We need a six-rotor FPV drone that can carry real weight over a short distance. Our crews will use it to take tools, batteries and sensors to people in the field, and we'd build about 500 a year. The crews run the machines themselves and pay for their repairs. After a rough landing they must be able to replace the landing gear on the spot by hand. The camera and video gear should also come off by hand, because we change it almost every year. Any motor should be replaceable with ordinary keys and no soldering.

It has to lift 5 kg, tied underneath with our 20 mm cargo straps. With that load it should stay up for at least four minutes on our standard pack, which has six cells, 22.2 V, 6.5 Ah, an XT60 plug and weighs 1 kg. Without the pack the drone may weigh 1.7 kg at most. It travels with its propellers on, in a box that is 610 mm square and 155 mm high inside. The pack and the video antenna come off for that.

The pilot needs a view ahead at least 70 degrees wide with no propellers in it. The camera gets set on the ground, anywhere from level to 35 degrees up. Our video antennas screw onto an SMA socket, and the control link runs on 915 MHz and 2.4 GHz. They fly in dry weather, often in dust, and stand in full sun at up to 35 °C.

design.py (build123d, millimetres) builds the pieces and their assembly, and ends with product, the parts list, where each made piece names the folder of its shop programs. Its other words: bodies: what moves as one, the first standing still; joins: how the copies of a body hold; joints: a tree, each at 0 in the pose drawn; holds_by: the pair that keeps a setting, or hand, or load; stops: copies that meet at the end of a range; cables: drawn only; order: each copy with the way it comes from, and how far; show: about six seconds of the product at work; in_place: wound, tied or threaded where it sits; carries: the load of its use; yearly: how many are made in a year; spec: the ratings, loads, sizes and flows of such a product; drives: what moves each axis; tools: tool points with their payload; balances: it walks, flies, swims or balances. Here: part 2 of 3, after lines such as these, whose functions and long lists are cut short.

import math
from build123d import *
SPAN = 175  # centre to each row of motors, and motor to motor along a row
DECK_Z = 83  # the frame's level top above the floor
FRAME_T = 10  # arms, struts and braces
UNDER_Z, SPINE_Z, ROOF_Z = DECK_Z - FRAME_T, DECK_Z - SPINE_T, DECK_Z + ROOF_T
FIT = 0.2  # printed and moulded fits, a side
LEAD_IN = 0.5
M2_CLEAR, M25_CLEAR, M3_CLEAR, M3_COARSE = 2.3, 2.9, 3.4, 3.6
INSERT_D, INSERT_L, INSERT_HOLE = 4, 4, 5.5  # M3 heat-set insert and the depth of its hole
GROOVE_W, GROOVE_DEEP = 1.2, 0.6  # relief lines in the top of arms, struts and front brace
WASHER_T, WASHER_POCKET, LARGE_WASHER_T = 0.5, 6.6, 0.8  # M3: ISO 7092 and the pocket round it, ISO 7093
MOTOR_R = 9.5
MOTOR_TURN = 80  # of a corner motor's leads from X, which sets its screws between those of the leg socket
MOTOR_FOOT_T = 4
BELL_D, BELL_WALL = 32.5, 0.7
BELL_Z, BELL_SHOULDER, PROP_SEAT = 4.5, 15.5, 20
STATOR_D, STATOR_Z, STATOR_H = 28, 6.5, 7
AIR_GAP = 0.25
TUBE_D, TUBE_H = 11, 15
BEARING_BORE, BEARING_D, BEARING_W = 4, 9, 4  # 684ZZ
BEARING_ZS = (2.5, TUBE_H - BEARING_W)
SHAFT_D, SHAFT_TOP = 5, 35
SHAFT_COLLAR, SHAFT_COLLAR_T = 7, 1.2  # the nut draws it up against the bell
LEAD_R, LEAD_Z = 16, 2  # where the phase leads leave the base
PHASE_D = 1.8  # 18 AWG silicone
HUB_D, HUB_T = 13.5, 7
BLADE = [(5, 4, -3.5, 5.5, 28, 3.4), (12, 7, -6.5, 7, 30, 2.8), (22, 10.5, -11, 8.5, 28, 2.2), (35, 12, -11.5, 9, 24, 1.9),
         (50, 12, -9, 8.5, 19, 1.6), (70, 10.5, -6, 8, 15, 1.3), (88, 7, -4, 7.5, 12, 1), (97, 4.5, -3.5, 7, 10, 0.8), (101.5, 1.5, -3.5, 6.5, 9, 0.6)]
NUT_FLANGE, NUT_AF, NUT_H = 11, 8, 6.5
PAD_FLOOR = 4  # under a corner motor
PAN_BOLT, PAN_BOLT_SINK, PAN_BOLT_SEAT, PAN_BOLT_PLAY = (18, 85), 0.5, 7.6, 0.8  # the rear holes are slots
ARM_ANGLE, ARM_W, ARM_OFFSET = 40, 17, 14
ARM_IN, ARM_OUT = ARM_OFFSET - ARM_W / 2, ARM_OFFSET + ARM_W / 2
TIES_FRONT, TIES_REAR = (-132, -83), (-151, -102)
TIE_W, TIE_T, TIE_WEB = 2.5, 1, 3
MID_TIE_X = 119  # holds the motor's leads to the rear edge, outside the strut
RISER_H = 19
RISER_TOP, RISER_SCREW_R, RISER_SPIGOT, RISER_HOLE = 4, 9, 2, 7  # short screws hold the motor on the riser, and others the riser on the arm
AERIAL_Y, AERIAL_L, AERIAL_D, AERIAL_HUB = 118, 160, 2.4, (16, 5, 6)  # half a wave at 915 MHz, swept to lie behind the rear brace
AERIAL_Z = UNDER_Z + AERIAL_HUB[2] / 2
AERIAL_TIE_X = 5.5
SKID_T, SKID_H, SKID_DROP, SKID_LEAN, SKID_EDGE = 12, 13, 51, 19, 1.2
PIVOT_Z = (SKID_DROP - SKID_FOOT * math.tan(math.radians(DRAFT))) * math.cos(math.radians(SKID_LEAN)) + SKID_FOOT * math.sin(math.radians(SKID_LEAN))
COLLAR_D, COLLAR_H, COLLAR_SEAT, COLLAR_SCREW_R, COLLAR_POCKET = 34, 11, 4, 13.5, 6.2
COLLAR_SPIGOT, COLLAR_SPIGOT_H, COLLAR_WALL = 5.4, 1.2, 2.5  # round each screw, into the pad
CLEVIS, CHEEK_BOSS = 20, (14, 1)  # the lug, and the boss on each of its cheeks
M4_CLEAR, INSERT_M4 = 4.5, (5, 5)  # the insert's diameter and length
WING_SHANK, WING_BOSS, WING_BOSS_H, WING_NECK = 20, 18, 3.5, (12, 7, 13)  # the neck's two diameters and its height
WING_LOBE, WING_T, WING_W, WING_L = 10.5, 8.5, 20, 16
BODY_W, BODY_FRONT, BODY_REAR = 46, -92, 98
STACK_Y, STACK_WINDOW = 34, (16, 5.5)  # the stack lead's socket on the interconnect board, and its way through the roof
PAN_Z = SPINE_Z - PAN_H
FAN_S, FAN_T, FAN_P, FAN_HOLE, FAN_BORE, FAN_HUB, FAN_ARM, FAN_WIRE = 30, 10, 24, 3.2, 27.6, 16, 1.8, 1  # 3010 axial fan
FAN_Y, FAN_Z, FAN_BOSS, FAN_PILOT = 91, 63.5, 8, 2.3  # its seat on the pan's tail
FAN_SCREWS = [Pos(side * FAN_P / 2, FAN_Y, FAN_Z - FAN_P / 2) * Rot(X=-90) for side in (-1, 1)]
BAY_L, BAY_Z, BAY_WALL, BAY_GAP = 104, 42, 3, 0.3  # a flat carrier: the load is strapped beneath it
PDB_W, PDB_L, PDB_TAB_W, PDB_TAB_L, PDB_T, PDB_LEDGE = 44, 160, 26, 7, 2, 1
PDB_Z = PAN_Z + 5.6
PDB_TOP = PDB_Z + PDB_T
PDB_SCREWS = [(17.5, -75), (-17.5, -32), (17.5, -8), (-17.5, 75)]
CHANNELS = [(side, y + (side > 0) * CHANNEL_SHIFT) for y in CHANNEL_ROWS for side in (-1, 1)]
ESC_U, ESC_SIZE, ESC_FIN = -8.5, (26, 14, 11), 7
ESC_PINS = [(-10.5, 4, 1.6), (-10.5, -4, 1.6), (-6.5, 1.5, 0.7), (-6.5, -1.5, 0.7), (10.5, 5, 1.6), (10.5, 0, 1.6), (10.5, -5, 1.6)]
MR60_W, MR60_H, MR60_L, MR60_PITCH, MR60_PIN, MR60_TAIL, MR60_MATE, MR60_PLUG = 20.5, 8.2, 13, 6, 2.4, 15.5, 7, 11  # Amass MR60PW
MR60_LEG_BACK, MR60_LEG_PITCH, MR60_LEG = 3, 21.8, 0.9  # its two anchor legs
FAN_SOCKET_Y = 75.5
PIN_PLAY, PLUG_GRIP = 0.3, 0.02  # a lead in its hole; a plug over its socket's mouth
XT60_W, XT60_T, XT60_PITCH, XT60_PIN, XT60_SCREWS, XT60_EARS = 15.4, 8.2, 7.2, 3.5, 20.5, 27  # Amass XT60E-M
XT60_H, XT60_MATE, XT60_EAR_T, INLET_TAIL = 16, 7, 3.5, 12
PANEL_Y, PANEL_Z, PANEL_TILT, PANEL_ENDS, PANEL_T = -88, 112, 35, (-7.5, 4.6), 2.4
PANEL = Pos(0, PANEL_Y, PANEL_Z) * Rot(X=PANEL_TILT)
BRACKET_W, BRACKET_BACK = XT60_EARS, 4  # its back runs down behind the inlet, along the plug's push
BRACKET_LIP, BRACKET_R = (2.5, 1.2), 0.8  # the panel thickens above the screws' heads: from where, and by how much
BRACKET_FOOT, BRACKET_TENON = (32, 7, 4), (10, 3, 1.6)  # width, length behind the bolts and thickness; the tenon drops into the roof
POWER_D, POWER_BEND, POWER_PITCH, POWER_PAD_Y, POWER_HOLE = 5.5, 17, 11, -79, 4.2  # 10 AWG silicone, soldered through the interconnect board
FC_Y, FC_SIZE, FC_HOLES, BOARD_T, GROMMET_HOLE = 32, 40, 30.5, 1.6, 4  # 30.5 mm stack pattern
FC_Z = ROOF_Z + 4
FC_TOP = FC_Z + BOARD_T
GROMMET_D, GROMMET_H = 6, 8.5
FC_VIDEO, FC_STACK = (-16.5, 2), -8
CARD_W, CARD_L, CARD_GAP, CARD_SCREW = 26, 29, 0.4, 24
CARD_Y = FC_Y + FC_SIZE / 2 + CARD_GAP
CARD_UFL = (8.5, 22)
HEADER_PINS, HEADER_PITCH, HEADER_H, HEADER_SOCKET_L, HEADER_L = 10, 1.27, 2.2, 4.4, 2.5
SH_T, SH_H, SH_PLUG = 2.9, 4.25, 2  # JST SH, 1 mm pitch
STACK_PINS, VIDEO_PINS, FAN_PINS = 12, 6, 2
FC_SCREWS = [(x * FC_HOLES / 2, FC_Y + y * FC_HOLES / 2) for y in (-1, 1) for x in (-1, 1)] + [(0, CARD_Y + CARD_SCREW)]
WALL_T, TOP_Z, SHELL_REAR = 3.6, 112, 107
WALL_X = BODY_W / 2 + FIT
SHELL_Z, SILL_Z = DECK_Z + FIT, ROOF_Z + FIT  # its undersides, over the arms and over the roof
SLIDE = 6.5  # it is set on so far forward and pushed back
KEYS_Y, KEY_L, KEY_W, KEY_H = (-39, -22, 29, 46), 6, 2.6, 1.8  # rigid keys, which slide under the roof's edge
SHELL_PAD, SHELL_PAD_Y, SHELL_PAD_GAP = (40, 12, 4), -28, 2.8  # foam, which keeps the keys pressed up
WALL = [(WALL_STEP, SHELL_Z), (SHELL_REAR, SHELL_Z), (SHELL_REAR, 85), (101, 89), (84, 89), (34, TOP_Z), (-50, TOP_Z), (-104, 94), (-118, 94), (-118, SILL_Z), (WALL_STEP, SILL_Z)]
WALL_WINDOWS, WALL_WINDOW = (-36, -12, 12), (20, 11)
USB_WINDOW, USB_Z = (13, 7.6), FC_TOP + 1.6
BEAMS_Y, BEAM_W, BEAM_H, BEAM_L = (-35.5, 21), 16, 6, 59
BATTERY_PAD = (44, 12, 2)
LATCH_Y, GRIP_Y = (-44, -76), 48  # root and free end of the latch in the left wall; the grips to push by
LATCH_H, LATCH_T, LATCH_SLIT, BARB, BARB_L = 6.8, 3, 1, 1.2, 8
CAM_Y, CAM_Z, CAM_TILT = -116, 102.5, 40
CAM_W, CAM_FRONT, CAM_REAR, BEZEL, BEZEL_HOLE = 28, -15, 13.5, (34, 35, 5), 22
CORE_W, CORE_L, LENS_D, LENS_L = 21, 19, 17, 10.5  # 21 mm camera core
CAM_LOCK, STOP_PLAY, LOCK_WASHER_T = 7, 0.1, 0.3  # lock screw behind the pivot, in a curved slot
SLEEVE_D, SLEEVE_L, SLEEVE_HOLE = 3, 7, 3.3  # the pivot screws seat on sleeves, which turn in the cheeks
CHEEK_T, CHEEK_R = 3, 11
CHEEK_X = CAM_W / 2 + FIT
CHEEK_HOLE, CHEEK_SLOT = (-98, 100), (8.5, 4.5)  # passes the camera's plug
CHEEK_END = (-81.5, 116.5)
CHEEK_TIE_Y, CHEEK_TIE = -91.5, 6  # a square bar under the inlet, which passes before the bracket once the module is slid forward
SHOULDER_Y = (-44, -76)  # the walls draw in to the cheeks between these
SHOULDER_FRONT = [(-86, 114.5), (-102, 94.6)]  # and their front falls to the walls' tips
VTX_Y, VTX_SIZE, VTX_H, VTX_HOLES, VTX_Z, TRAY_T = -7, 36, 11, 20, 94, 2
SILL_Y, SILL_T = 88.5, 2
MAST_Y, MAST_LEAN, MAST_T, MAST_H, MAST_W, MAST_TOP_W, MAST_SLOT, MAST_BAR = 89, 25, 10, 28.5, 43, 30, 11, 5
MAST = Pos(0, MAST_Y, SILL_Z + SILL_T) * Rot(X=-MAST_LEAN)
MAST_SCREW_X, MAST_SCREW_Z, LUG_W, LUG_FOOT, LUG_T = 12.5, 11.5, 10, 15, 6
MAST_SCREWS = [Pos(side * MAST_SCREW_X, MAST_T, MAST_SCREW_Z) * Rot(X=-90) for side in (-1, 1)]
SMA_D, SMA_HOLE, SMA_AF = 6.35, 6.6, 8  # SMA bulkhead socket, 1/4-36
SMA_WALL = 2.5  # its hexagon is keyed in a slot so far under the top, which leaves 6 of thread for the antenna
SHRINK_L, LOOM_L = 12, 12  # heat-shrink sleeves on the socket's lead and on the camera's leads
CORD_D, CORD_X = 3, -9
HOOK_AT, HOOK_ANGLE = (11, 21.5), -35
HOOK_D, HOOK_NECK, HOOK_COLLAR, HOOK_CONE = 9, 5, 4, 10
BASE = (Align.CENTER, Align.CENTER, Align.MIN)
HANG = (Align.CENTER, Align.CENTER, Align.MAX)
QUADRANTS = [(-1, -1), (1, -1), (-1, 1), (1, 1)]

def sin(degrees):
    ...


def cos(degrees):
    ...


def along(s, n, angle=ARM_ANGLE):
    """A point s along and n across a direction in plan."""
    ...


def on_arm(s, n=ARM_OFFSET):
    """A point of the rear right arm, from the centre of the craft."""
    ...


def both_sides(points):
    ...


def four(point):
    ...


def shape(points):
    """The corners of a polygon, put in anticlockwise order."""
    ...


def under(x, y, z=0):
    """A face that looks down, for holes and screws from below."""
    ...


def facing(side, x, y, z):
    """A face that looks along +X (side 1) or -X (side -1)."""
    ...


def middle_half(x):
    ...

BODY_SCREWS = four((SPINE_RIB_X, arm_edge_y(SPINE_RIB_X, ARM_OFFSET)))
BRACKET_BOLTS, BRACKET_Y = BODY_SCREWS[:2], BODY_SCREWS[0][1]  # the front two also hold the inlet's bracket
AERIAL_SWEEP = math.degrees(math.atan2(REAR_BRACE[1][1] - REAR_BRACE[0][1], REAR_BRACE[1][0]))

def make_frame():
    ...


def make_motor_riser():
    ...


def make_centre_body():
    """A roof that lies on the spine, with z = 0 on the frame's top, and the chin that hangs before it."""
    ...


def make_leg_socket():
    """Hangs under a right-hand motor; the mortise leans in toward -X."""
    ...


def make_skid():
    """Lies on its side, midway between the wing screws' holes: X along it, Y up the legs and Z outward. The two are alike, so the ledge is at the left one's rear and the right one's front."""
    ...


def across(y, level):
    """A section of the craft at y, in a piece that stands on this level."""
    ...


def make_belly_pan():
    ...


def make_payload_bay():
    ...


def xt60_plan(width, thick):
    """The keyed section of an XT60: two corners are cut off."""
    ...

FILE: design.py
def make_inlet_bracket():
    """Drawn in the craft's own plan, with z = 0 on the roof."""
    level, (low, back), (foot_w, tail, foot_t), (lip_from, lip) = Pos(Z=-ROOF_Z), PANEL_ENDS, BRACKET_FOOT, BRACKET_LIP
    on_panel = lambda v, w: tuple((level * PANEL * Pos(0, v, w)).position)[1:]
    down_to = lambda v, z: on_panel(v, (z - on_panel(v, 0)[1]) / cos(PANEL_TILT))
    panel = [on_panel(*p) for p in ((back, -PANEL_T), (low, -PANEL_T), (low, 0), (lip_from, 0), (lip_from + lip, lip), (back + BRACKET_BACK, lip))]
    toe, heel = down_to(back, 0), down_to(back + BRACKET_BACK, foot_t)
    with BuildPart() as bracket:
        with BuildSketch(Plane.YZ) as side:
            Polygon(*shape([*panel, heel, (BRACKET_Y, foot_t), (BRACKET_Y, 0), toe]), align=None)
            fillet([side.vertices().sort_by_distance(panel[k])[0] for k in (0, 2, -1)], BRACKET_R)
        extrude(amount=BRACKET_W / 2, both=True)
        with Locations((0, toe[0])):  # foot
            Box(foot_w, BRACKET_Y + tail - toe[0], foot_t, align=(Align.CENTER, Align.MIN, Align.MIN))
        with Locations((0, BRACKET_Y)):
            Box(*BRACKET_TENON, align=HANG)
        chamfer(bracket.faces().sort_by(Axis.Z)[0].edges(), LEAD_IN)
        with Locations(*[(*p, foot_t) for p in BRACKET_BOLTS]):
            Hole(M3_COARSE / 2, foot_t)
        with BuildSketch(Plane(level * PANEL)):  # cut-out for the XT60E-M inlet
            Polygon(*xt60_plan(XT60_W + 2 * FIT, XT60_T + 2 * FIT), align=None)
            with GridLocations(XT60_SCREWS, 1, 2, 1):
                Circle(M25_CLEAR / 2)
        extrude(amount=2 * PANEL_T, both=True, mode=Mode.SUBTRACT)
    return bracket.part


def shell_shoulder():
    """Closes the nose between the right wall and its cheek, in the craft's own heights: canted from the wall's sloping edge up to the cheek."""
    outside, (rear, front), base = WALL_X + WALL_T, SHOULDER_Y, CAM_Z - CHEEK_R
    high, low = (Vector(outside, *WALL[k]) for k in (6, 7))
    cant = (Vector(CHEEK_X + CHEEK_T, *CHEEK_END) - high).cross(low - high)
    with BuildPart() as shoulder:
        with BuildSketch(Plane.XY.offset(base)):
            Polygon(*shape([(outside, rear), (WALL_X, rear), (CHEEK_X, front), (CHEEK_X, low.Y), (outside, low.Y)]), align=None)
        extrude(amount=CHEEK_END[1] - base)
        with BuildSketch(Plane.YZ):
            Polygon(*shape([(rear, base), (rear, TOP_Z), WALL[6], CHEEK_END, *SHOULDER_FRONT, (SHOULDER_FRONT[-1][0], base)]), align=None)
        extrude(amount=outside, mode=Mode.INTERSECT)
        split(bisect_by=Plane(high, z_dir=cant), keep=Keep.BOTTOM)
    return shoulder.part


def make_top_shell():
    """Drawn in the craft's own plan, with z = 0 under its walls."""
    level = Pos(Z=-SHELL_Z)
    side_plane = lambda x: Plane(Pos(x, 0, -SHELL_Z) * Plane.YZ.location)
    slot_end = math.degrees((M2_CLEAR - 2 - STOP_PLAY) / 2 / CAM_LOCK)
    cheek_y, shoulder = CHEEK_END[0], level * shell_shoulder()
    with BuildPart() as shell:
        with BuildSketch(side_plane(WALL_X)):
            Polygon(*shape(WALL), align=None)
            for y in WALL_WINDOWS:  # cooling windows with 45 degree roofs, which also take the cord's hook or a 20 mm battery strap
                w, z = WALL_WINDOW[0] / 2, VTX_Z + 1
                Polygon((y - w, z), (y + w, z), (y + w, z + 4), (y + 3, z + WALL_WINDOW[1]), (y - 3, z + WALL_WINDOW[1]), (y - w, z + 4), align=None, mode=Mode.SUBTRACT)
        extrude(amount=WALL_T)
        with BuildSketch(Plane.YZ.offset(WALL_X)):  # keys, each with a ramp at its rear
            for y in KEYS_Y:
                with Locations((y - KEY_L / 2, 0)):
                    Polygon((0, 0), (KEY_L, 0), (KEY_L, KEY_H - LEAD_IN), (KEY_L - 1.5, KEY_H), (0, KEY_H), align=None)
        extrude(amount=-KEY_W)
        with Locations((WALL_X + WALL_T, GRIP_Y)):  # grip
            Box(4, BARB_L, LATCH_H, align=(Align.MIN, Align.CENTER, Align.MIN))
        with BuildSketch(side_plane(CHEEK_X)):  # the camera's cheek
            with Locations((CAM_Y, CAM_Z)):
                Circle(CHEEK_R)
            Polygon((CAM_Y, CAM_Z - CHEEK_R), (cheek_y, CAM_Z - CHEEK_R), CHEEK_END, (cheek_y - 6, CAM_Z + CHEEK_R), (CAM_Y, CAM_Z + CHEEK_R), align=None)
            with Locations((CAM_Y, CAM_Z)):
                Circle(SLEEVE_HOLE / 2, mode=Mode.SUBTRACT)
            with BuildLine():
                slot = CenterArc((CAM_Y, CAM_Z), CAM_LOCK, slot_end - CAM_TILT, CAM_TILT - 2 * slot_end)
            SlotArc(slot, M2_CLEAR, mode=Mode.SUBTRACT)
        extrude(amount=CHEEK_T)
        add(shoulder)
        with BuildSketch(Plane(level * MAST * MAST_SCREWS[1])):  # lug behind the antenna mount
            Circle(LUG_W / 2)
            Polygon(*shape(both_sides([(LUG_W / 2, 0), (LUG_FOOT / 2, MAST_SCREW_Z - 4)])), align=None)
            Circle(M3_CLEAR / 2, mode=Mode.SUBTRACT)
        extrude(amount=LUG_T)
        mirror(about=Plane.YZ)
        with Locations((0, CHEEK_TIE_Y, CAM_Z - CHEEK_R - SHELL_Z)):  # joins the cheeks
            Box(2 * CHEEK_X, CHEEK_TIE, CHEEK_TIE, align=BASE)
        with BuildSketch(side_plane(CHEEK_X)):  # the camera's leads go in here
            with Locations(CHEEK_HOLE):
                SlotOverall(*CHEEK_SLOT, rotation=90)
        extrude(amount=WALL_X - CHEEK_X, mode=Mode.SUBTRACT)
        root, end = LATCH_Y  # the latch keeps the module from sliding forward
        with Locations((-WALL_X, end - LATCH_SLIT, 0)):
            Box(2 * WALL_T + 1, root - end + LATCH_SLIT, LATCH_H + LATCH_SLIT, align=(Align.CENTER, Align.MIN, Align.MIN), mode=Mode.SUBTRACT)
        with Locations((-WALL_X, end, 0)):
            Box(LATCH_T, root - end, LATCH_H, align=(Align.MAX, Align.MIN, Align.MIN))
        with BuildSketch(Plane.XZ.offset(-end)):
            tip, roof, grip = FIT + BARB - WALL_X, ROOF_Z - SHELL_Z, -WALL_X - LATCH_T
            Polygon((-WALL_X, 0), (tip, roof / 2), (tip, roof), (-WALL_X, roof), align=None)  # barb, ramped below
            Polygon(*shape([(grip - u, z) for u, z in ((0, 0), (4, 0), (7, 3), (7, LATCH_H + 4), (5, LATCH_H + 4), (5, LATCH_H - 1), (0, LATCH_H - 1))]), align=None)  # lip for a fingertip
        extrude(amount=-BARB_L)
        with Locations((WALL_X + WALL_T / 2, FC_Y, USB_Z - SHELL_Z)):  # for the flight controller's USB plug
            Box(WALL_T, *USB_WINDOW, mode=Mode.SUBTRACT)
        with Locations(*[(0, y, TOP_Z - SHELL_Z) for y in BEAMS_Y]):  # battery beams
            Box(2 * WALL_X, BEAM_W, BEAM_H, align=HANG)
        with BuildSketch(across(BEAMS_Y[0] - BEAM_W / 2, SHELL_Z - TOP_Z)):  # the front beam's ears
            Polygon(*both_sides([(WALL_X + WALL_T, -BEAM_H), (BEAM_L / 2, -BEAM_H / 2), (BEAM_L / 2, 0)]), align=None)
        extrude(amount=-4)
        with Locations((0, VTX_Y, VTX_Z - SHELL_Z)):  # transmitter tray
            Box(2 * WALL_X, VTX_HOLES + 8, TRAY_T, align=HANG)
            Hole(7, TRAY_T)
            with GridLocations(VTX_HOLES, VTX_HOLES, 2, 2):
                Hole(M2_CLEAR / 2, TRAY_T)
        with Locations((0, SHELL_PAD_Y, VTX_Z - SHELL_Z)):  # the foam pad's seat
            Box(2 * WALL_X, SHELL_PAD[1] + 3, VTX_Z - ROOF_Z - SHELL_PAD_GAP, align=HANG)
        with BuildSketch(side_plane(0)):  # sill under the antenna mount, and the end wall
            wall = BODY_REAR + SLIDE + FIT
            Polygon((SILL_Y, SILL_Z), (wall, SILL_Z), (wall, SHELL_Z), (SHELL_REAR, SHELL_Z), (SHELL_REAR, SILL_Z + SILL_T), (SILL_Y, SILL_Z + SILL_T), align=None)
        extrude(amount=WALL_X, both=True)
        with Locations((0, wall)):  # the lugs' feet end level with the sill
            Box(2 * WALL_X, SLIDE, SILL_Z - SHELL_Z, align=(Align.CENTER, Align.MAX, Align.MIN), mode=Mode.SUBTRACT)
        with Locations(Pos(CORD_X, BEAMS_Y[1], TOP_Z - BEAM_H / 2 - SHELL_Z) * Rot(X=90)):  # the battery cord is knotted behind this hole
            Cylinder(CORD_D / 2 + FIT, BEAM_W, mode=Mode.SUBTRACT)
    return shell.part


def make_battery_pad():
    with BuildPart() as pad:
        with BuildSketch():
            RectangleRounded(*BATTERY_PAD[:2], 1)
        extrude(amount=BATTERY_PAD[2])
    return pad.part


def make_shell_pad():
    with BuildPart() as pad:
        with BuildSketch():
            RectangleRounded(*SHELL_PAD[:2], 2)
        extrude(amount=SHELL_PAD[2])
    return pad.part


def make_camera_housing():
    """About the tilt axis, looking along -Y."""
    front = Plane.XZ.offset(BEZEL[2] - CAM_FRONT)
    with BuildPart() as housing:
        with BuildSketch(front):
            RectangleRounded(*BEZEL[:2], 2.5)
        extrude(amount=-BEZEL[2])
        chamfer(housing.faces().sort_by(Axis.Y)[0].edges(), 0.8)
        with BuildSketch(Plane.XZ.offset(-CAM_FRONT)):
            RectangleRounded(CAM_W, CAM_W, 1)
            with Locations((0, CAM_W / 2)), GridLocations(3, 1, 9, 1):  # ribs along the top
                Rectangle(GROOVE_W, 2 * GROOVE_DEEP, mode=Mode.SUBTRACT)
        extrude(amount=CAM_FRONT - CAM_REAR)
        with Locations((0, CAM_REAR - 2, CAM_W / 2)):  # dimple at the rear end of the ribs
            Hole(1.4, 2 * GROOVE_DEEP)
        with BuildSketch(Plane.XZ.offset(CORE_L / 2)):
            Rectangle(CORE_W + 2 * FIT, CORE_W + 2 * FIT)
        extrude(amount=-CAM_W, mode=Mode.SUBTRACT)
        with BuildSketch(Plane.XY):
            y, lens = CAM_FRONT - BEZEL[2], LENS_D / 2 + 0.3
            Polygon((0, y), (BEZEL_HOLE / 2, y), (BEZEL_HOLE / 2, y + 4), (lens, y + 7), (lens, 0), (0, 0), align=None)
        revolve(axis=Axis.Y, mode=Mode.SUBTRACT)
        for y, diameter in ((0, SLEEVE_HOLE), (CAM_LOCK, M2_CLEAR)):
            with Locations(facing(1, CAM_W / 2, y, 0)):
                Hole(diameter / 2)
    return housing.part


def make_antenna_mount():
    """Stands along its lean: its front face is y = 0."""
    half = [(MAST_SLOT / 2, MAST_H - MAST_BAR), (MAST_SLOT / 2, 0), (MAST_W / 2, 0), (MAST_TOP_W / 2, MAST_H)]
    with BuildPart() as mast:
        with BuildSketch(Plane.XZ) as face:
            Polygon(*shape(both_sides(half)), align=None)
            fillet(face.vertices().group_by(Axis.Y)[-1], 3)
        extrude(amount=-MAST_T)
        with BuildSketch(Plane.YZ):  # the sole lies level on the sill
            Polygon((0, 0), (MAST_T, 0), (MAST_T, MAST_T * sin(MAST_LEAN) / cos(MAST_LEAN)), align=None)
        extrude(amount=BODY_W, both=True, mode=Mode.SUBTRACT)
        with Locations((0, MAST_T / 2, MAST_H - SMA_WALL)):  # keys the socket's hexagon
            Box(SMA_AF + 1.5 * FIT, MAST_T, MAST_BAR, align=HANG, mode=Mode.SUBTRACT)
        with Locations((0, MAST_T / 2, MAST_H)):
            Hole(SMA_HOLE / 2, SMA_WALL)
        with Locations(*MAST_SCREWS):
            CounterSinkHole(INSERT_D / 2, INSERT_D / 2 + 0.3, INSERT_HOLE, 90)
    return mast.part


# ---------------------------------------------------------------- circuit boards

def channel_place(side, y):
    """A speed controller channel on the interconnect board; its X points to the motor socket."""
    return Pos(0, y) * Rot(Z=0 if side > 0 else 180)


PDB_OUTLINE = both_sides([(PDB_TAB_W / 2, -PDB_L / 2 - PDB_TAB_L), (PDB_TAB_W / 2, -PDB_L / 2), (PDB_W / 2, -PDB_L / 2), (PDB_W / 2, PDB_L / 2)])
BOARD_R, BOARD_HOLE = 1.5, 3.2


def make_interconnect_board():
    with BuildPart() as board:
        with BuildSketch() as plan:
            Polygon(*PDB_OUTLINE, align=None)
            fillet(plan.vertices(), BOARD_R)
            with Locations(*PDB_SCREWS):
                Circle(BOARD_HOLE / 2, mode=Mode.SUBTRACT)
            with Locations((0, POWER_PAD_Y)), GridLocations(POWER_PITCH, 1, 2, 1):
                Circle(POWER_HOLE / 2, mode=Mode.SUBTRACT)
            with Locations(*[channel_place(*channel) for channel in CHANNELS]):
                with Locations((PDB_W / 2 - MR60_TAIL, 0)), GridLocations(1, MR60_PITCH, 1, 3):
                    Circle((MR60_PIN + PIN_PLAY) / 2, mode=Mode.SUBTRACT)
                with Locations((PDB_W / 2 - MR60_LEG_BACK, 0)), GridLocations(1, MR60_LEG_PITCH, 1, 2):
                    Circle((MR60_LEG + PIN_PLAY) / 2, mode=Mode.SUBTRACT)
                for u, v, d in ESC_PINS:
                    with Locations((ESC_U + u, v)):
                        Circle((d + PIN_PLAY) / 2, mode=Mode.SUBTRACT)
        extrude(amount=PDB_T)
    return board.part


def make_flight_controller():
    with BuildPart() as board:
        with BuildSketch():
            RectangleRounded(FC_SIZE, FC_SIZE, BOARD_R)
            with GridLocations(FC_HOLES, FC_HOLES, 2, 2):
                Circle(GROMMET_HOLE / 2, mode=Mode.SUBTRACT)
        extrude(amount=BOARD_T)
    return board.part


def make_radio_card():
    with BuildPart() as board:
        with BuildSketch():
            RectangleRounded(CARD_W, CARD_L, BOARD_R, align=(Align.CENTER, Align.MIN))
            with Locations((0, CARD_SCREW)):
                Circle(GROMMET_HOLE / 2, mode=Mode.SUBTRACT)
        extrude(amount=BOARD_T)
    return board.part


# ---------------------------------------------------------------- bought: motor and propeller

def ring(inner, outer, z0, z1):
    with BuildPart() as part:
        with BuildSketch(Plane.XY.offset(z0)):
            Circle(outer / 2)
            Circle(inner / 2, mode=Mode.SUBTRACT)
        extrude(amount=z1 - z0)
    return part.part


def make_motor_base():
    """Mounting face on z = 0; the leads leave toward -X."""
    with BuildPart() as base:
        with BuildSketch():
            Circle(TUBE_D / 2 + 2)
            for angle in (45, 135):
                SlotCenterToCenter(2 * MOTOR_R, 5.6, rotation=angle)
            with Locations((-LEAD_R, 0)):
                Rectangle(LEAD_R, 7, align=(Align.MIN, Align.CENTER))
        extrude(amount=MOTOR_FOOT_T)
        with BuildSketch(Plane.XY.offset(MOTOR_FOOT_T)):  # guard ring under the bell
            Circle(BELL_D / 2)
            Circle(BELL_D / 2 - 0.9, mode=Mode.SUBTRACT)
            for angle in (45, 135):
                Rectangle(BELL_D - 1, 3, rotation=angle)
        extrude(amount=-1)
        Cylinder(TUBE_D / 2, TUBE_H, align=BASE)
        Cylinder(BEARING_D / 2 - 0.6, TUBE_H, align=BASE, mode=Mode.SUBTRACT)
        Cylinder(BEARING_D / 2, BEARING_ZS[0] + BEARING_W, align=BASE, mode=Mode.SUBTRACT)
        with Locations((0, 0, TUBE_H)):
            Hole(BEARING_D / 2, BEARING_W)
        with PolarLocations(MOTOR_R, 4, 45):
            Cylinder(1.5, MOTOR_FOOT_T, align=BASE, mode=Mode.SUBTRACT)
    return base.part


def stator_plan():
    with BuildSketch() as plan:
        Circle(STATOR_D / 2)
        Circle(STATOR_D / 2 - 0.9, mode=Mode.SUBTRACT)
        with PolarLocations(STATOR_D / 2, 12, 15):
            Rectangle(3, 1.6, mode=Mode.SUBTRACT)
        with PolarLocations(STATOR_D / 2 - 4.5, 12):
            Rectangle(8, 1.8)
        Circle(TUBE_D / 2 + 1.5)
        Circle(TUBE_D / 2, mode=Mode.SUBTRACT)
    return plan.sketch


def make_motor_stator():
    plan = Pos(Z=STATOR_Z) * stator_plan()
    with BuildPart() as stator:
        extrude(plan, amount=STATOR_H)
    return stator.part


def make_motor_windings():
    inner, outer, overhang = TUBE_D / 2 + 2, STATOR_D / 2 - 1.4, 1.7
    with BuildPart() as coils:
        with BuildSketch(Plane.XY.offset(STATOR_Z - overhang)):
            with PolarLocations(0, 12):
                Polygon((inner, -1.6), (outer, -2.8), (outer, 2.8), (inner, 1.6), align=None)
        extrude(amount=STATOR_H + 2 * overhang)
        with BuildSketch(Plane.XY.offset(STATOR_Z - overhang)):  # the links from coil to coil
            Circle(inner + 1)
            Circle(inner - 1, mode=Mode.SUBTRACT)
        extrude(amount=overhang - 0.5)
        with Locations((0, 0, STATOR_Z)), PolarLocations((inner + outer) / 2, 12):
            Box(outer - inner + 1, 1.8, STATOR_H, align=BASE, mode=Mode.SUBTRACT)
    return coils.part


def make_motor_bearing_outer():
    return ring(BEARING_BORE + 1.7, BEARING_D, 0, BEARING_W)


def make_motor_bearing_inner():
    return ring(BEARING_BORE, BEARING_BORE + 1.6, 0, BEARING_W)


def make_motor_bell():
    r, inside = BELL_D / 2, BELL_D / 2 - BELL_WALL
    with BuildPart() as bell:
        with BuildSketch(Plane.XZ):
            Polygon((inside, BELL_Z), (r, BELL_Z), (r, BELL_SHOULDER), (r - 1.5, BELL_SHOULDER + 1.7), (HUB_D / 2, PROP_SEAT - 0.8), (HUB_D / 2, PROP_SEAT),
                    (SHAFT_D / 2, PROP_SEAT), (SHAFT_D / 2, TUBE_H + SHAFT_COLLAR_T), (SHAFT_COLLAR / 2, TUBE_H + SHAFT_COLLAR_T), (SHAFT_COLLAR / 2 + 1, TUBE_H + 2.6), (r - 2.5, BELL_SHOULDER + 0.5), (inside, BELL_SHOULDER - 1), align=None)
        revolve(axis=Axis.Z)
        with BuildSketch(Plane.XY.offset(BELL_SHOULDER - 1)) as windows:  # six spokes
            Circle(r - 1.4)
            Circle(HUB_D / 2 + 0.4, mode=Mode.SUBTRACT)
            with PolarLocations(r / 2, 6):
                Rectangle(r, 1.6, mode=Mode.SUBTRACT)
            fillet(windows.vertices(), 1)
        extrude(amount=PROP_SEAT, mode=Mode.SUBTRACT)
    return bell.part


def make_motor_magnets():
    inner, outer = STATOR_D / 2 + AIR_GAP, BELL_D / 2 - BELL_WALL
    with BuildPart() as magnets:
        with BuildSketch(Plane.XY.offset(STATOR_Z - 0.5)):
            Circle(outer)
            Circle(inner, mode=Mode.SUBTRACT)
        extrude(amount=STATOR_H + 0.5)
        with Locations((0, 0, STATOR_Z)), PolarLocations(outer, 14):  # 14 poles on their retaining ring
            Box(4, 1.2, STATOR_H, align=BASE, mode=Mode.SUBTRACT)
    return magnets.part


def make_motor_shaft():
    low, r, bore = BEARING_ZS[0], BEARING_BORE / 2, 1
    with BuildPart() as shaft:
        with BuildSketch(Plane.XZ):  # hollow, with the retaining screw's head at its foot
            Polygon((bore, low - 1.8), (r + 0.7, low - 1.8), (r + 0.7, low), (r, low), (r, TUBE_H), (r + 0.7, TUBE_H), (SHAFT_COLLAR / 2, TUBE_H + SHAFT_COLLAR_T / 2),
                    (SHAFT_COLLAR / 2, TUBE_H + SHAFT_COLLAR_T), (SHAFT_D / 2, TUBE_H + SHAFT_COLLAR_T), (SHAFT_D / 2, SHAFT_TOP - 0.4), (SHAFT_D / 2 - 0.4, SHAFT_TOP), (bore, SHAFT_TOP), align=None)
        revolve(axis=Axis.Z)
    return shaft.part


def propeller(clockwise):
    with BuildPart() as blade:
        for r, lead, trail, z, angle, thick in BLADE:
            chord = (lead - trail) / cos(angle)
            with BuildSketch(Plane(Pos(r, lead, z) * Rot(X=angle) * Plane.YZ.location)):
                with BuildLine():  # cambered section, the leading edge at the origin
                    Spline((0, 0), (-0.1 * chord, 0.5 * thick), (-0.35 * chord, 0.85 * thick), (-0.7 * chord, 0.55 * thick), (-chord, 0))
                    Spline((-chord, 0), (-0.7 * chord, -0.05 * thick), (-0.35 * chord, -0.15 * thick), (-0.1 * chord, -0.25 * thick), (0, 0))
                make_face()
        loft()
    with BuildPart() as prop:
        Cylinder(HUB_D / 2, HUB_T, align=BASE)
        with PolarLocations(0, 3):
            add(blade.part)
        with Locations((0, 0, HUB_T)):
            Hole(SHAFT_D / 2 + 0.03)
        if clockwise:
            mirror(about=Plane.XZ, mode=Mode.REPLACE)
    return prop.part


def make_propeller_cw():
    return propeller(True)


def make_propeller_ccw():
    return propeller(False)


def make_propeller_nut():
    with BuildPart() as nut:
        Cylinder(NUT_FLANGE / 2, 1.4, align=BASE)
        chamfer(nut.edges().group_by(Axis.Z)[-1], 0.7)
        with BuildSketch():
            RegularPolygon(NUT_AF / 2, 6, major_radius=False)
        extrude(amount=NUT_H - 1.8)
        Cylinder(NUT_AF / 2 - 0.2, NUT_H, align=BASE)
        fillet(nut.edges().group_by(Axis.Z)[-1], 0.8)
        Cylinder(SHAFT_D / 2, NUT_H, align=BASE, mode=Mode.SUBTRACT)
    return nut.part


# ---------------------------------------------------------------- bought: fasteners

def screw(d, length, head_d, head_h, key, button=False):
    with BuildPart() as part:
        with BuildSketch(Plane.XZ):
            crown = [(head_d / 2, 0.25), (head_d / 2 - 0.25, 0.66), (0.6 * d, head_h - 0.25), (0.4 * d, head_h)] if button else [(head_d / 2, 0.9 * head_h), (head_d / 2 - 0.1 * head_h, head_h)]
            Polygon((0, -length), (0.38 * d, -length), (d / 2, 0.12 * d - length), (d / 2, 0), (head_d / 2, 0), *crown, (0, head_h), align=None)
        revolve(axis=Axis.Z)
        with BuildSketch(Plane.XY.offset(head_h)):
            RegularPolygon(key / 2, 6, major_radius=False)
        extrude(amount=-0.55 * head_h, mode=Mode.SUBTRACT)
    return part.part


def make_frame_bolt():
    return screw(3, 8, 5.7, 1.65, 2, True)


def make_bracket_bolt():
    return screw(3, 12, 5.7, 1.65, 2, True)


def make_pan_bolt():
    return screw(3, 20, 5.7, 1.65, 2, True)


def make_corner_motor_screw():
    return screw(3, 8, 5.7, 1.65, 2, True)


def make_collar_screw():
    return screw(3, 10, 5.7, 1.65, 2, True)


def make_middle_motor_screw():
    return screw(3, 8, 5.7, 1.65, 2, True)


def make_riser_screw():
    return screw(3, 16, 5.7, 1.65, 2, True)


def make_board_screw():
    return screw(3, 6, 5.7, 1.65, 2, True)


def make_grommet_screw():
    return screw(3, 12, 5.7, 1.65, 2, True)


def make_plug_screw():
    return screw(2.5, 6, 4.5, 2.5, 2)


def make_fan_screw():
    with BuildPart() as part:
        with BuildSketch(Plane.XZ):
            Polygon((0, -16), (0.3, -16), (1.45, -13.7), (1.45, 0), (2.75, 0), (2.75, 1.4), (1.8, 2.4), (0, 2.4), align=None)
        revolve(axis=Axis.Z)
        with BuildSketch(Plane.XY.offset(2.4)):  # cross recess
            Rectangle(3, 0.7)
            Rectangle(0.7, 3)
        extrude(amount=-1.4, mode=Mode.SUBTRACT)
    return part.part


def make_mast_screw():
    return screw(3, 10, 5.7, 1.65, 2, True)


def make_camera_screw():
    return screw(2, 10, 3.8, 2, 1.5)


def make_transmitter_screw():
    return screw(2, 5, 3.8, 2, 1.5)


def make_motor_washer():
    return ring(3.2, 6, 0, WASHER_T)


def make_lock_screw_washer():
    return ring(2.2, 5, 0, LOCK_WASHER_T)


def make_pivot_sleeve():
    return ring(2.1, SLEEVE_D, 0, SLEEVE_L)


def make_large_washer():
    return ring(3.2, 9, 0, LARGE_WASHER_T)


def make_insert_m3():
    return ring(3, INSERT_D, -INSERT_L, 0)


def make_insert_m4():
    return ring(4, INSERT_M4[0], -INSERT_M4[1], 0)


def make_wing_screw():
    """Two round lobes on a conical neck, over a wide round boss."""
    with BuildPart() as lobe:
        Cylinder(WING_LOBE / 2, WING_T, rotation=(90, 0, 0))
        fillet(lobe.edges().filter_by(GeomType.CIRCLE), WING_T / 3)
    with BuildPart() as wing:
        Cylinder(WING_BOSS / 2, WING_BOSS_H, align=BASE)
        fillet(wing.edges().group_by(Axis.Z)[-1], 1.5)
        Cone(WING_NECK[0] / 2, WING_NECK[1] / 2, WING_NECK[2], align=BASE)
        with Locations((0, 0, WING_L - WING_LOBE / 2)), GridLocations(WING_W - WING_LOBE, 1, 2, 1):
            add(lobe.part)
        Cylinder(2, WING_SHANK, align=HANG)
        chamfer(wing.edges().group_by(Axis.Z)[0], 0.5)
    return wing.part


def make_cable_tie():
    """Round the arm's inner wall and the three leads; X runs along the arm, y = 0 on its inner edge."""
    leads = PHASE_D + 0.3
    with BuildPart() as tie:
        with BuildSketch(Plane.YZ):
            with Locations(((TIE_WEB - leads) / 2, FRAME_T / 2)):
                RectangleRounded(TIE_WEB + leads + 2 * TIE_T, FRAME_T + 2 * TIE_T, TIE_T)
                Rectangle(TIE_WEB + leads, FRAME_T, mode=Mode.SUBTRACT)
        extrude(amount=TIE_W / 2, both=True)
        with Locations((0, -leads, -0.1)):
            Box(4.7, 4.5, 3.6, align=HANG)
    return tie.part


def make_grommet():
    low = FC_Z - ROOF_Z
    with BuildPart() as grommet:
        with BuildSketch(Plane.XZ):
            r, waist = GROMMET_D / 2, GROMMET_HOLE / 2
            Polygon((1.5, 0), (r, 0), (r, low), (waist, low), (waist, low + BOARD_T), (r, low + BOARD_T), (r, GROMMET_H), (1.5, GROMMET_H), align=None)
        revolve(axis=Axis.Z)
    return grommet.part


# ---------------------------------------------------------------- bought: electrics

def make_speed_controller():
    with BuildPart() as module:
        Box(*ESC_SIZE, align=BASE)
        with Locations((0, 0, ESC_SIZE[2])), GridLocations(2.8, 1, 9, 1):  # heat sink, with its fins along the air stream
            Box(1.8, ESC_SIZE[1], ESC_FIN, align=HANG, mode=Mode.SUBTRACT)
        for u, v, d in ESC_PINS:
            with Locations((u, v)):
                Cylinder(d / 2, PDB_T + 1, align=HANG)
    return module.part


def mr60_plan(shrink):
    with BuildSketch() as plan:
        Polygon(*xt60_plan(MR60_W - 2 * shrink, MR60_H - 2 * shrink), align=None)
    return Plane.YZ.shift_origin((0, 0, MR60_H / 2)) * plan.sketch


def make_motor_socket():
    """Its mouth lies at x = 0 and opens to +X."""
    body, mouth = mr60_plan(0), mr60_plan(0.8)
    with BuildPart() as socket:
        extrude(body, amount=MR60_L, dir=(-1, 0, 0))
        extrude(mouth, amount=MR60_MATE, dir=(-1, 0, 0), mode=Mode.SUBTRACT)
        with Locations((-MR60_TAIL, 0, MR60_H / 2)), GridLocations(1, MR60_PITCH, 1, 3):
            Cylinder(MR60_PIN / 2, MR60_H / 2 + PDB_T + 1, align=HANG)
            with Locations((1, 0, 0)):
                Box(MR60_TAIL - MR60_L + 2.2, MR60_PIN + 0.2, MR60_PIN)
        with Locations((-MR60_LEG_BACK, 0, MR60_H / 2)), GridLocations(1, MR60_LEG_PITCH, 1, 2):
            Cylinder(MR60_LEG / 2, MR60_H / 2 + PDB_T + 1, align=HANG)
            Box(3, 1.6, 2)
    return socket.part


def make_motor_plug():
    body, nose = mr60_plan(0), mr60_plan(0.8 - PLUG_GRIP / 2)
    with BuildPart() as plug:
        extrude(body, amount=MR60_PLUG, dir=(1, 0, 0))
        extrude(nose, amount=MR60_MATE, dir=(-1, 0, 0))
    return plug.part


def xt60_ears():
    with BuildSketch() as ears:
        SlotOverall(XT60_EARS, XT60_T - 1)
        with GridLocations(XT60_SCREWS, 1, 2, 1):
            Circle(1.25, mode=Mode.SUBTRACT)
    return ears.sketch

def make_battery_inlet():
    """z = 0 is the face of its ears, which bears behind the panel."""
    top, ears = PANEL_T + 4, xt60_ears()
    with BuildPart() as inlet:
        with BuildSketch(Plane.XY.offset(top)):
            Polygon(*xt60_plan(XT60_W, XT60_T), align=None)
        extrude(amount=-XT60_H + 0.5)
        extrude(ears, amount=-XT60_EAR_T)
        with BuildSketch(Plane.XY.offset(top)):
            Polygon(*xt60_plan(XT60_W - 1.8, XT60_T - 1.8), align=None)
        extrude(amount=-XT60_MATE, mode=Mode.SUBTRACT)
        with Locations((0, 0, -INLET_TAIL)), GridLocations(XT60_PITCH, 1, 2, 1):
            Cylinder(XT60_PIN / 2, INLET_TAIL + top - 1, align=BASE)
    return inlet.part


def make_fan_frame():
    """Its outlet face lies on z = 0; the air leaves toward -Z and the leads toward -Y."""
    with BuildPart() as frame:
        with BuildSketch():
            RectangleRounded(FAN_S, FAN_S, 2.5)
            Circle(FAN_BORE / 2, mode=Mode.SUBTRACT)
            with GridLocations(FAN_P, FAN_P, 2, 2):
                Circle(FAN_HOLE / 2, mode=Mode.SUBTRACT)
        extrude(amount=FAN_T)
        with BuildSketch():  # the motor's base on three struts
            Circle(FAN_HUB / 2)
            with PolarLocations(0, 3, -90):
                Rectangle(FAN_BORE / 2 + 0.5, 3.4, align=(Align.MIN, Align.CENTER))
        extrude(amount=FAN_ARM)
    return frame.part


def make_fan_rotor():
    low, high = FAN_ARM + 0.4, FAN_T - 0.5
    with BuildPart() as rotor:
        with Locations((0, 0, (low + high) / 2)):
            Cylinder(FAN_HUB / 2, high - low)
            with PolarLocations((FAN_HUB + FAN_BORE) / 4 - 0.9, 7):  # flat blades
                Box((FAN_BORE - FAN_HUB) / 2, 7, 0.7, rotation=(55, 0, 0))
    return rotor.part


def sh_socket(pins):
    with BuildPart() as socket:
        Box(pins + 2, SH_T, SH_H, align=BASE)
        with Locations((0, 0, SH_H)):
            Box(pins + 0.8, SH_T - 1, SH_H - 1, align=HANG, mode=Mode.SUBTRACT)
    return socket.part


def sh_plug(pins):
    """z = 0 is the socket's mouth."""
    with BuildPart() as plug:
        Box(pins + 2, SH_T, SH_PLUG, align=BASE)
        Box(pins + 0.8 + PLUG_GRIP, SH_T - 1 + PLUG_GRIP, SH_H - 1, align=HANG)
    return plug.part


def make_stack_socket():
    return sh_socket(STACK_PINS)


def make_stack_plug():
    return sh_plug(STACK_PINS)


def make_video_socket():
    return sh_socket(VIDEO_PINS)


def make_video_plug():
    return sh_plug(VIDEO_PINS)


def make_fan_socket():
    return sh_socket(FAN_PINS)


def make_fan_plug():
    return sh_plug(FAN_PINS)


def make_card_socket():
    """Its mouth lies at y = 0 and opens to +Y."""
    with BuildPart() as socket:
        Box(HEADER_PINS * HEADER_PITCH + 0.5, HEADER_SOCKET_L, HEADER_H, align=(Align.CENTER, Align.MAX, Align.MIN))
        with Locations((0, 0, HEADER_H / 2)), GridLocations(HEADER_PITCH, 1, HEADER_PINS, 1):
            Box(0.5, 6, 0.5, mode=Mode.SUBTRACT)
    return socket.part


def make_card_header():
    with BuildPart() as header:
        Box(HEADER_PINS * HEADER_PITCH, HEADER_L, HEADER_H, align=(Align.CENTER, Align.MIN, Align.MIN))
        with Locations((0, 0, HEADER_H / 2)), GridLocations(HEADER_PITCH, 1, HEADER_PINS, 1):
            Box(0.5 + PLUG_GRIP, 3, 0.5 + PLUG_GRIP, align=(Align.CENTER, Align.MAX, Align.CENTER))
    return header.part


def make_aerial_connector():
    with BuildPart() as connector:
        Box(2.6, 2.6, 0.4, align=BASE)
        Cylinder(1.2, 2.3, align=BASE)
        with Locations((0, 0, 1.5)):
            Box(1.6, 3, 1.4, align=(Align.CENTER, Align.MIN, Align.CENTER))
    return connector.part


def make_radio_aerial():
    with BuildPart() as dipole:
        with Locations(Rot(Z=AERIAL_SWEEP) * Pos(AERIAL_L / 4, -1)):
            Cylinder(AERIAL_D / 2, AERIAL_L / 2 - 2, rotation=(0, 90, 0))
        fillet(dipole.edges().filter_by(GeomType.CIRCLE), 0.8)
        mirror(about=Plane.YZ)
        Box(*AERIAL_HUB)
    return dipole.part


VTX_PORTS = {"controller": (-11, 1), "camera": (-8, -1)}  # x, and the face: rear or front
VTX_PORT_Z, VTX_COAX_X = 4, -3


def vtx_port(name):
    x, way = VTX_PORTS[name]
    return Pos(x, way * VTX_SIZE / 2, VTX_PORT_Z) * Rot(X=-90 * way)


def make_video_transmitter():
    with BuildPart() as vtx:
        with BuildSketch():
            RectangleRounded(VTX_SIZE, VTX_SIZE, 3)
        extrude(amount=VTX_H)
        with BuildSketch(Plane.XY.offset(VTX_H)):  # the fan's well and the fins beside it
            Circle(11.5)
            with GridLocations(2 * 14.5, 4, 2, 6):
                Rectangle(7.2, 2)
        extrude(amount=-4, mode=Mode.SUBTRACT)
        with Locations((0, 0, VTX_H - 4)):
            Cylinder(4.5, 4, align=BASE)
            with PolarLocations(7.5, 9):
                Box(6.6, 0.7, 3.2, rotation=(0, 0, 25), align=BASE)
        with Locations(under(0, 0)), GridLocations(VTX_HOLES, VTX_HOLES, 2, 2):
            Hole(1, 4)
        with Locations(*[vtx_port(name) for name in VTX_PORTS]):
            Box(VIDEO_PINS + 0.8, SH_T - 1, SH_H - 1, align=HANG, mode=Mode.SUBTRACT)
        with Locations(Pos(VTX_COAX_X, VTX_SIZE / 2, VTX_H - 3) * Rot(X=-90)):
            Hole(1.2, 3)
    return vtx.part


def make_coax_plug():
    with BuildPart() as plug:
        Cylinder(1.2 + PLUG_GRIP / 2, 3, align=HANG)
        Cylinder(2, 6, align=BASE)
    return plug.part


def make_camera_core():
    with BuildPart() as core:
        Box(CORE_W, CORE_L, CORE_W)
        with BuildSketch(Plane.XZ.offset(CORE_L / 2)):
            Circle(LENS_D / 2)
        extrude(amount=LENS_L)
        with Locations(Pos(0, -CORE_L / 2 - LENS_L, 0) * Rot(X=90)):
            Hole(LENS_D / 2 - 1.5, 0.6)  # the lens, set back in its barrel
        with Locations(*[facing(side, CORE_W / 2, y, 0) for side in (-1, 1) for y in (0, CAM_LOCK)]):
            Hole(1, 4)
        with Locations(Pos(0, CORE_L / 2, 0) * Rot(X=-90)):
            Box(VIDEO_PINS + 0.8, SH_T - 1, SH_H - 1, align=HANG, mode=Mode.SUBTRACT)
    return core.part


def make_camera_coupler():
    with BuildPart() as coupler:
        Box(5, 8, 4, align=BASE)
        with Locations((0, 0, 4)):
            Box(2, 4, 0.6, align=BASE)
    return coupler.part


def make_sma_socket():
    """z = 0 is its shoulder, under the mount's top bar."""
    with BuildPart() as socket:
        with BuildSketch():
            RegularPolygon(SMA_AF / 2, 6, major_radius=False, rotation=30)
        extrude(amount=-2)
        Cylinder(1.7, 9, align=HANG)
        Cylinder(SMA_D / 2, 10.5, align=BASE)
        with Locations((0, 0, 10.5)):
            Hole(2.3, 2)
    return socket.part


def make_sma_nut():
    with BuildPart() as nut:
        with BuildSketch():
            RegularPolygon(SMA_AF / 2, 6, major_radius=False)
            Circle(SMA_D / 2, mode=Mode.SUBTRACT)
        extrude(amount=2)
    return nut.part


def make_coax_sleeve():
    return ring(3.4 - PLUG_GRIP, 4.6, -SHRINK_L, 0)


def make_loom_sleeve():
    return ring(3.6, 5, -LOOM_L / 2, LOOM_L / 2)


def make_cord_hook():
    """The crimped cone's wide end is at the origin; the wire hook runs along +X."""
    with BuildPart() as hook:
        with BuildLine():
            FilletPolyline((12, 0, 0), (35, 0, 0), (43, -2, 0), (40, -10, 0), (32, -8, 0), radius=3)
        with BuildSketch(Plane.YZ.offset(12)):
            Circle(0.8)
        sweep()
        with BuildSketch():
            tip = HOOK_COLLAR + HOOK_CONE
            Polygon((0, CORD_D / 2), (8, CORD_D / 2), (8, 0), (tip, 0), (tip, HOOK_NECK / 2), (HOOK_COLLAR, HOOK_D / 2), (0, HOOK_D / 2), align=None)
        revolve(axis=Axis.X)
    return hook.part


# ---------------------------------------------------------------- places

# name: x and y in spans, turn of the motor (its leads point inward), angle of one blade, spin seen from above
ROTORS = {"front left": (-1, -1, 180 + MOTOR_TURN, 33, "CW"), "front right": (1, -1, -MOTOR_TURN, 58, "CCW"), "middle left": (-1, 0, 180, 97, "CW"),
          "middle right": (1, 0, 0, 60, "CCW"), "rear left": (-1, 1, 180 - MOTOR_TURN, 33, "CCW"), "rear right": (1, 1, MOTOR_TURN, 28, "CW")}
MOTORS = [Pos(sx * SPAN, sy * SPAN, DECK_Z + (0 if sy else RISER_H)) * Rot(Z=turn) for sx, sy, turn, _, _ in ROTORS.values()]
SPINNERS = [Pos(motor.position) * Rot(Z=rotor[3]) for motor, rotor in zip(MOTORS, ROTORS.values())]
CORNER_MOTORS, MIDDLE_MOTORS = MOTORS[:2] + MOTORS[4:], MOTORS[2:4]
MOTOR_SCREWS = four(along(MOTOR_R, 0, 45))
COLLAR_SCREWS = [(sx * SPAN + x, sy * SPAN + y) for sx, sy in QUADRANTS for x, y in (along(COLLAR_SCREW_R, 0, 90 * k) for k in range(4))]
RISER_SCREWS = [(sx * SPAN + x, y) for sx in (-1, 1) for x, y in (along(RISER_SCREW_R, 0, 90 * k) for k in range(4))]
SKIDS = [Plane((sx * SPAN, 0, PIVOT_Z), x_dir=(0, sx, 0), z_dir=(sx * cos(SKID_LEAN), 0, -sin(SKID_LEAN))).location for sx in (-1, 1)]
WING_TURNS = (90, 0, 0, 90)
CHANNEL_PLACES = [Pos(Z=PDB_TOP) * channel_place(*channel) for channel in CHANNELS]
STACK_SOCKETS = [Pos(0, STACK_Y, PDB_TOP), under(0, FC_Y + FC_STACK, FC_Z)]
FAN_SOCKET = Pos(0, FAN_SOCKET_Y, PDB_TOP)
FAN = Plane((0, FAN_Y + FAN_T, FAN_Z), x_dir=(-1, 0, 0), z_dir=(0, -1, 0)).location
VIDEO_SOCKET = Pos(FC_VIDEO[0], FC_Y + FC_VIDEO[1], FC_TOP) * Rot(Z=90)
CAMERA, VTX = Pos(0, CAM_Y, CAM_Z), Pos(0, VTX_Y, VTX_Z)
PIVOT_SEATS = [CAMERA * facing(side, CORE_W / 2, 0, 0) for side in (-1, 1)]
LOCK_SEATS = [CAMERA * facing(side, CHEEK_X + CHEEK_T, CAM_LOCK, 0) for side in (-1, 1)]
SMA = MAST * Pos(0, MAST_T / 2, MAST_H - SMA_WALL)
LOOM = Plane((10.5, -60, 114), z_dir=(1, -0.9, 0.3)).location
COUPLER = Pos(WALL_X + WALL_T + 3, -97, 97.5) * Rot(X=20)
HOOK_DROOP = math.degrees(math.atan2(HOOK_D - HOOK_NECK, 2 * HOOK_CONE))
HOOK = Pos(*HOOK_AT, TOP_Z + BATTERY_PAD[2]) * Rot(Z=HOOK_ANGLE) * Rot(Y=HOOK_DROOP) * Pos(-HOOK_COLLAR, 0, HOOK_D / 2)


def tie_place(sx, sy, s):
    x, y = on_arm(s, ARM_IN)
    outward = Vector(-sx * sin(ARM_ANGLE), sy * cos(ARM_ANGLE), 0)
    return Plane((sx * x, sy * y, UNDER_Z), x_dir=outward.cross(Vector(0, 0, 1)), z_dir=(0, 0, 1)).location


INSERT_PLACES = {
    "Spine": [Pos(*p, DECK_Z) for p in BODY_SCREWS],
    "Roof": [Pos(*p, ROOF_Z) for p in FC_SCREWS],
    "Post": [Pos(*p, SPINE_Z) for p in four(PAN_BOLT)],
    "Board": [Pos(*p, PDB_Z) for p in PDB_SCREWS],
    "Mast": [MAST * place for place in MAST_SCREWS],
    "Pad": [under(*p, UNDER_Z + COLLAR_SPIGOT_H + FIT) for p in COLLAR_SCREWS],
    "Riser": [under(*p, DECK_Z) for p in RISER_SCREWS],
}

if __name__ == "__main__":
    riser, leg_socket, skid, battery_pad = make_motor_riser(), make_leg_socket(), make_skid(), make_battery_pad()
    motor_base, stator, windings, bell, magnets, shaft = make_motor_base(), make_motor_stator(), make_motor_windings(), make_motor_bell(), make_motor_magnets(), make_motor_shaft()
    outer_ring, inner_ring = make_motor_bearing_outer(), make_motor_bearing_inner()
    prop_cw, prop_ccw, prop_nut = make_propeller_cw(), make_propeller_ccw(), make_propeller_nut()
    frame_bolt, corner_screw, middle_screw = make_frame_bolt(), make_corner_motor_screw(), make_middle_motor_screw()
    board_screw, grommet_screw, plug_screw = make_board_screw(), make_grommet_screw(), make_plug_screw()
    camera_screw, transmitter_screw, wing_screw = make_camera_screw(), make_transmitter_screw(), make_wing_screw()
    collar_screw, mast_screw, fan_screw = make_collar_screw(), make_mast_screw(), make_fan_screw()
    pan_bolt, riser_screw, bracket_bolt = make_pan_bolt(), make_riser_screw(), make_bracket_bolt()
    motor_washer, lock_screw_washer, pivot_sleeve, large_washer = make_motor_washer(), make_lock_screw_washer(), make_pivot_sleeve(), make_large_washer()
    insert_m3, insert_m4, cable_tie, grommet = make_insert_m3(), make_insert_m4(), make_cable_tie(), make_grommet()
    speed_controller, motor_socket, motor_plug = make_speed_controller(), make_motor_socket(), make_motor_plug()
    stack_socket, stack_plug, video_plug = make_stack_socket(), make_stack_plug(), make_video_plug()
    spins = [rotor[4] for rotor in ROTORS.values()]
    assembly = Compound(children=[
        Pos(Z=DECK_Z) * make_frame(),  # Frame-1
        Pos(Z=DECK_Z) * make_centre_body(),  # Centre body-1
        *[Pos(Z=-RISER_H) * motor * riser for motor in MIDDLE_MOTORS],  # Motor riser
        *[Pos(sx * SPAN, sy * SPAN, UNDER_Z) * Rot(Z=0 if sx > 0 else 180) * leg_socket for sx, sy in QUADRANTS],  # Leg socket
        *[place * skid for place in SKIDS],  # Skid
        Pos(Z=PAN_Z) * make_belly_pan(),  # Belly pan-1
        Pos(Z=BAY_Z) * make_payload_bay(),  # Payload bay-1
        Pos(Z=ROOF_Z) * make_inlet_bracket(),  # Inlet bracket-1
        Pos(Z=SHELL_Z) * make_top_shell(),  # Top shell-1
        under(0, SHELL_PAD_Y, ROOF_Z + SHELL_PAD_GAP) * make_shell_pad(),  # Shell pad-1
        *[Pos(0, y, TOP_Z) * battery_pad for y in BEAMS_Y],  # Battery pad
        CAMERA * make_camera_housing(),  # Camera housing-1
        MAST * make_antenna_mount(),  # Antenna mount-1
        Pos(Z=PDB_Z) * make_interconnect_board(),  # Interconnect board-1
        Pos(0, FC_Y, FC_Z) * make_flight_controller(),  # Flight controller-1
        Pos(0, CARD_Y, FC_Z) * make_radio_card(),  # Radio card-1
        *[motor * motor_base for motor in MOTORS],  # Motor base
        *[motor * stator for motor in MOTORS],  # Motor stator
        *[motor * windings for motor in MOTORS],  # Motor windings
        *[motor * Pos(Z=z) * outer_ring for motor in MOTORS for z in BEARING_ZS],  # Motor bearing outer
        *[motor * Pos(Z=z) * inner_ring for motor in MOTORS for z in BEARING_ZS],  # Motor bearing inner
        *[spinner * bell for spinner in SPINNERS],  # Motor bell
        *[spinner * magnets for spinner in SPINNERS],  # Motor magnets
        *[spinner * shaft for spinner in SPINNERS],  # Motor shaft
        *[spinner * Pos(Z=PROP_SEAT) * prop_cw for spinner, spin in zip(SPINNERS, spins) if spin == "CW"],  # Propeller CW
        *[spinner * Pos(Z=PROP_SEAT) * prop_ccw for spinner, spin in zip(SPINNERS, spins) if spin == "CCW"],  # Propeller CCW
        *[spinner * Pos(Z=PROP_SEAT + HUB_T) * prop_nut for spinner in SPINNERS],  # Propeller nut
        *[Pos(*p, ROOF_Z) * frame_bolt for p in BODY_SCREWS[2:]],  # Frame bolt
        *[Pos(*p, ROOF_Z + BRACKET_FOOT[2]) * bracket_bolt for p in BRACKET_BOLTS],  # Bracket bolt
        *[under(*p, UNDER_Z) * large_washer for p in RISER_SCREWS],  # Large washer
        *[under(*p, UNDER_Z - LARGE_WASHER_T) * riser_screw for p in RISER_SCREWS],  # Riser screw
        *[Pos(*p, DECK_Z - PAN_BOLT_SINK + WASHER_T) * pan_bolt for p in four(PAN_BOLT)],  # Pan bolt
        *[motor * under(*p, -PAD_FLOOR - WASHER_T) * corner_screw for motor in CORNER_MOTORS for p in MOTOR_SCREWS],  # Corner motor screw
        *[motor * under(*p, -PAD_FLOOR) * motor_washer for motor in CORNER_MOTORS for p in MOTOR_SCREWS],  # Motor washer
        *[motor * under(*p, -RISER_TOP) * motor_washer for motor in MIDDLE_MOTORS for p in MOTOR_SCREWS],  # Motor washer
        *[Pos(*p, DECK_Z - PAN_BOLT_SINK) * motor_washer for p in four(PAN_BOLT)],  # Motor washer
        *[under(*p, UNDER_Z - COLLAR_SEAT) * collar_screw for p in COLLAR_SCREWS],  # Collar screw
        *[motor * under(*p, -RISER_TOP - WASHER_T) * middle_screw for motor in MIDDLE_MOTORS for p in MOTOR_SCREWS],  # Middle motor screw
        *[MAST * place * Pos(Z=LUG_T) * mast_screw for place in MAST_SCREWS],  # Mast screw
        *[Pos(*p, PDB_TOP) * board_screw for p in PDB_SCREWS],  # Board screw
        *[Pos(*p, ROOF_Z + GROMMET_H) * grommet_screw for p in FC_SCREWS],  # Grommet screw
        *[Pos(*p, ROOF_Z) * grommet for p in FC_SCREWS],  # Grommet
        *[PANEL * Pos(side * XT60_SCREWS / 2) * plug_screw for side in (-1, 1)],  # Plug screw
        *[place * Pos(Z=FAN_T) * fan_screw for place in FAN_SCREWS],  # Fan screw
        *[seat * Pos(Z=SLEEVE_L) * camera_screw for seat in PIVOT_SEATS],  # Camera screw
        *[seat * Pos(Z=LOCK_WASHER_T) * camera_screw for seat in LOCK_SEATS],  # Camera screw
        *[seat * pivot_sleeve for seat in PIVOT_SEATS],  # Pivot sleeve
        *[seat * lock_screw_washer for seat in LOCK_SEATS],  # Lock screw washer
        *[VTX * under(*p, -TRAY_T) * transmitter_screw for p in four((VTX_HOLES / 2, VTX_HOLES / 2))],  # Transmitter screw
        *[place * insert_m3 for places in INSERT_PLACES.values() for place in places],  # Insert M3
        *[Pos(sx * SPAN, sy * (SPAN - CLEVIS / 2), PIVOT_Z) * Rot(X=sy * 90) * insert_m4 for sx, sy in QUADRANTS],  # Insert M4
        *[Pos(sx * SPAN, sy * (SPAN + CLEVIS / 2), PIVOT_Z) * Rot(X=-sy * 90) * Rot(Z=turn) * wing_screw for (sx, sy), turn in zip(QUADRANTS, WING_TURNS)],  # Wing screw
        *[tie_place(sx, sy, s) * cable_tie for sx, sy in QUADRANTS for s in (TIES_REAR if sy > 0 else TIES_FRONT)],  # Cable tie
        *[Pos(side * AERIAL_TIE_X, AERIAL_Y + AERIAL_HUB[1] / 2 - TIE_WEB, AERIAL_Z - AERIAL_HUB[2] / 2) * cable_tie for side in (-1, 1)],  # Cable tie
        *[Pos(side * MID_TIE_X, middle_half(MID_TIE_X), UNDER_Z) * Rot(Z=180) * cable_tie for side in (-1, 1)],  # Cable tie
        *[place * Pos(ESC_U) * speed_controller for place in CHANNEL_PLACES],  # Speed controller
        *[place * Pos(PDB_W / 2) * motor_socket for place in CHANNEL_PLACES],  # Motor socket
        *[place * Pos(PDB_W / 2) * motor_plug for place in CHANNEL_PLACES],  # Motor plug
        FAN * make_fan_frame(),  # Fan frame-1
        FAN * make_fan_rotor(),  # Fan rotor-1
        FAN_SOCKET * make_fan_socket(),  # Fan socket-1
        FAN_SOCKET * Pos(Z=SH_H) * make_fan_plug(),  # Fan plug-1
        PANEL * Pos(Z=-PANEL_T) * make_battery_inlet(),  # Battery inlet-1
        *[place * stack_socket for place in STACK_SOCKETS],  # Stack socket
        *[place * Pos(Z=SH_H) * stack_plug for place in STACK_SOCKETS],  # Stack plug
        VIDEO_SOCKET * make_video_socket(),  # Video socket-1
        *[place * video_plug for place in (VIDEO_SOCKET * Pos(Z=SH_H), VTX * vtx_port("controller"), VTX * vtx_port("camera"), CAMERA * Pos(0, CORE_L / 2) * Rot(X=-90))],  # Video plug
        Pos(0, FC_Y + FC_SIZE / 2, FC_TOP) * make_card_socket(),  # Card socket-1
        Pos(0, FC_Y + FC_SIZE / 2, FC_TOP) * make_card_header(),  # Card header-1
        Pos(CARD_UFL[0], CARD_Y + CARD_UFL[1], FC_TOP) * Rot(Z=-90) * make_aerial_connector(),  # Aerial connector-1
        Pos(0, AERIAL_Y, AERIAL_Z) * make_radio_aerial(),  # Radio aerial-1
        VTX * make_video_transmitter(),  # Video transmitter-1
        VTX * Pos(VTX_COAX_X, VTX_SIZE / 2, VTX_H - 3) * Rot(X=-90) * make_coax_plug(),  # Coax plug-1
        CAMERA * make_camera_core(),  # Camera core-1
        COUPLER * make_camera_coupler(),  # Camera coupler-1
        SMA * make_sma_socket(),  # SMA socket-1
        SMA * Pos(Z=SMA_WALL) * make_sma_nut(),  # SMA nut-1
        SMA * Pos(Z=-2) * make_coax_sleeve(),  # Coax sleeve-1
        LOOM * make_loom_sleeve(),  # Loom sleeve-1
        HOOK * make_cord_hook(),  # Cord hook-1
    ])
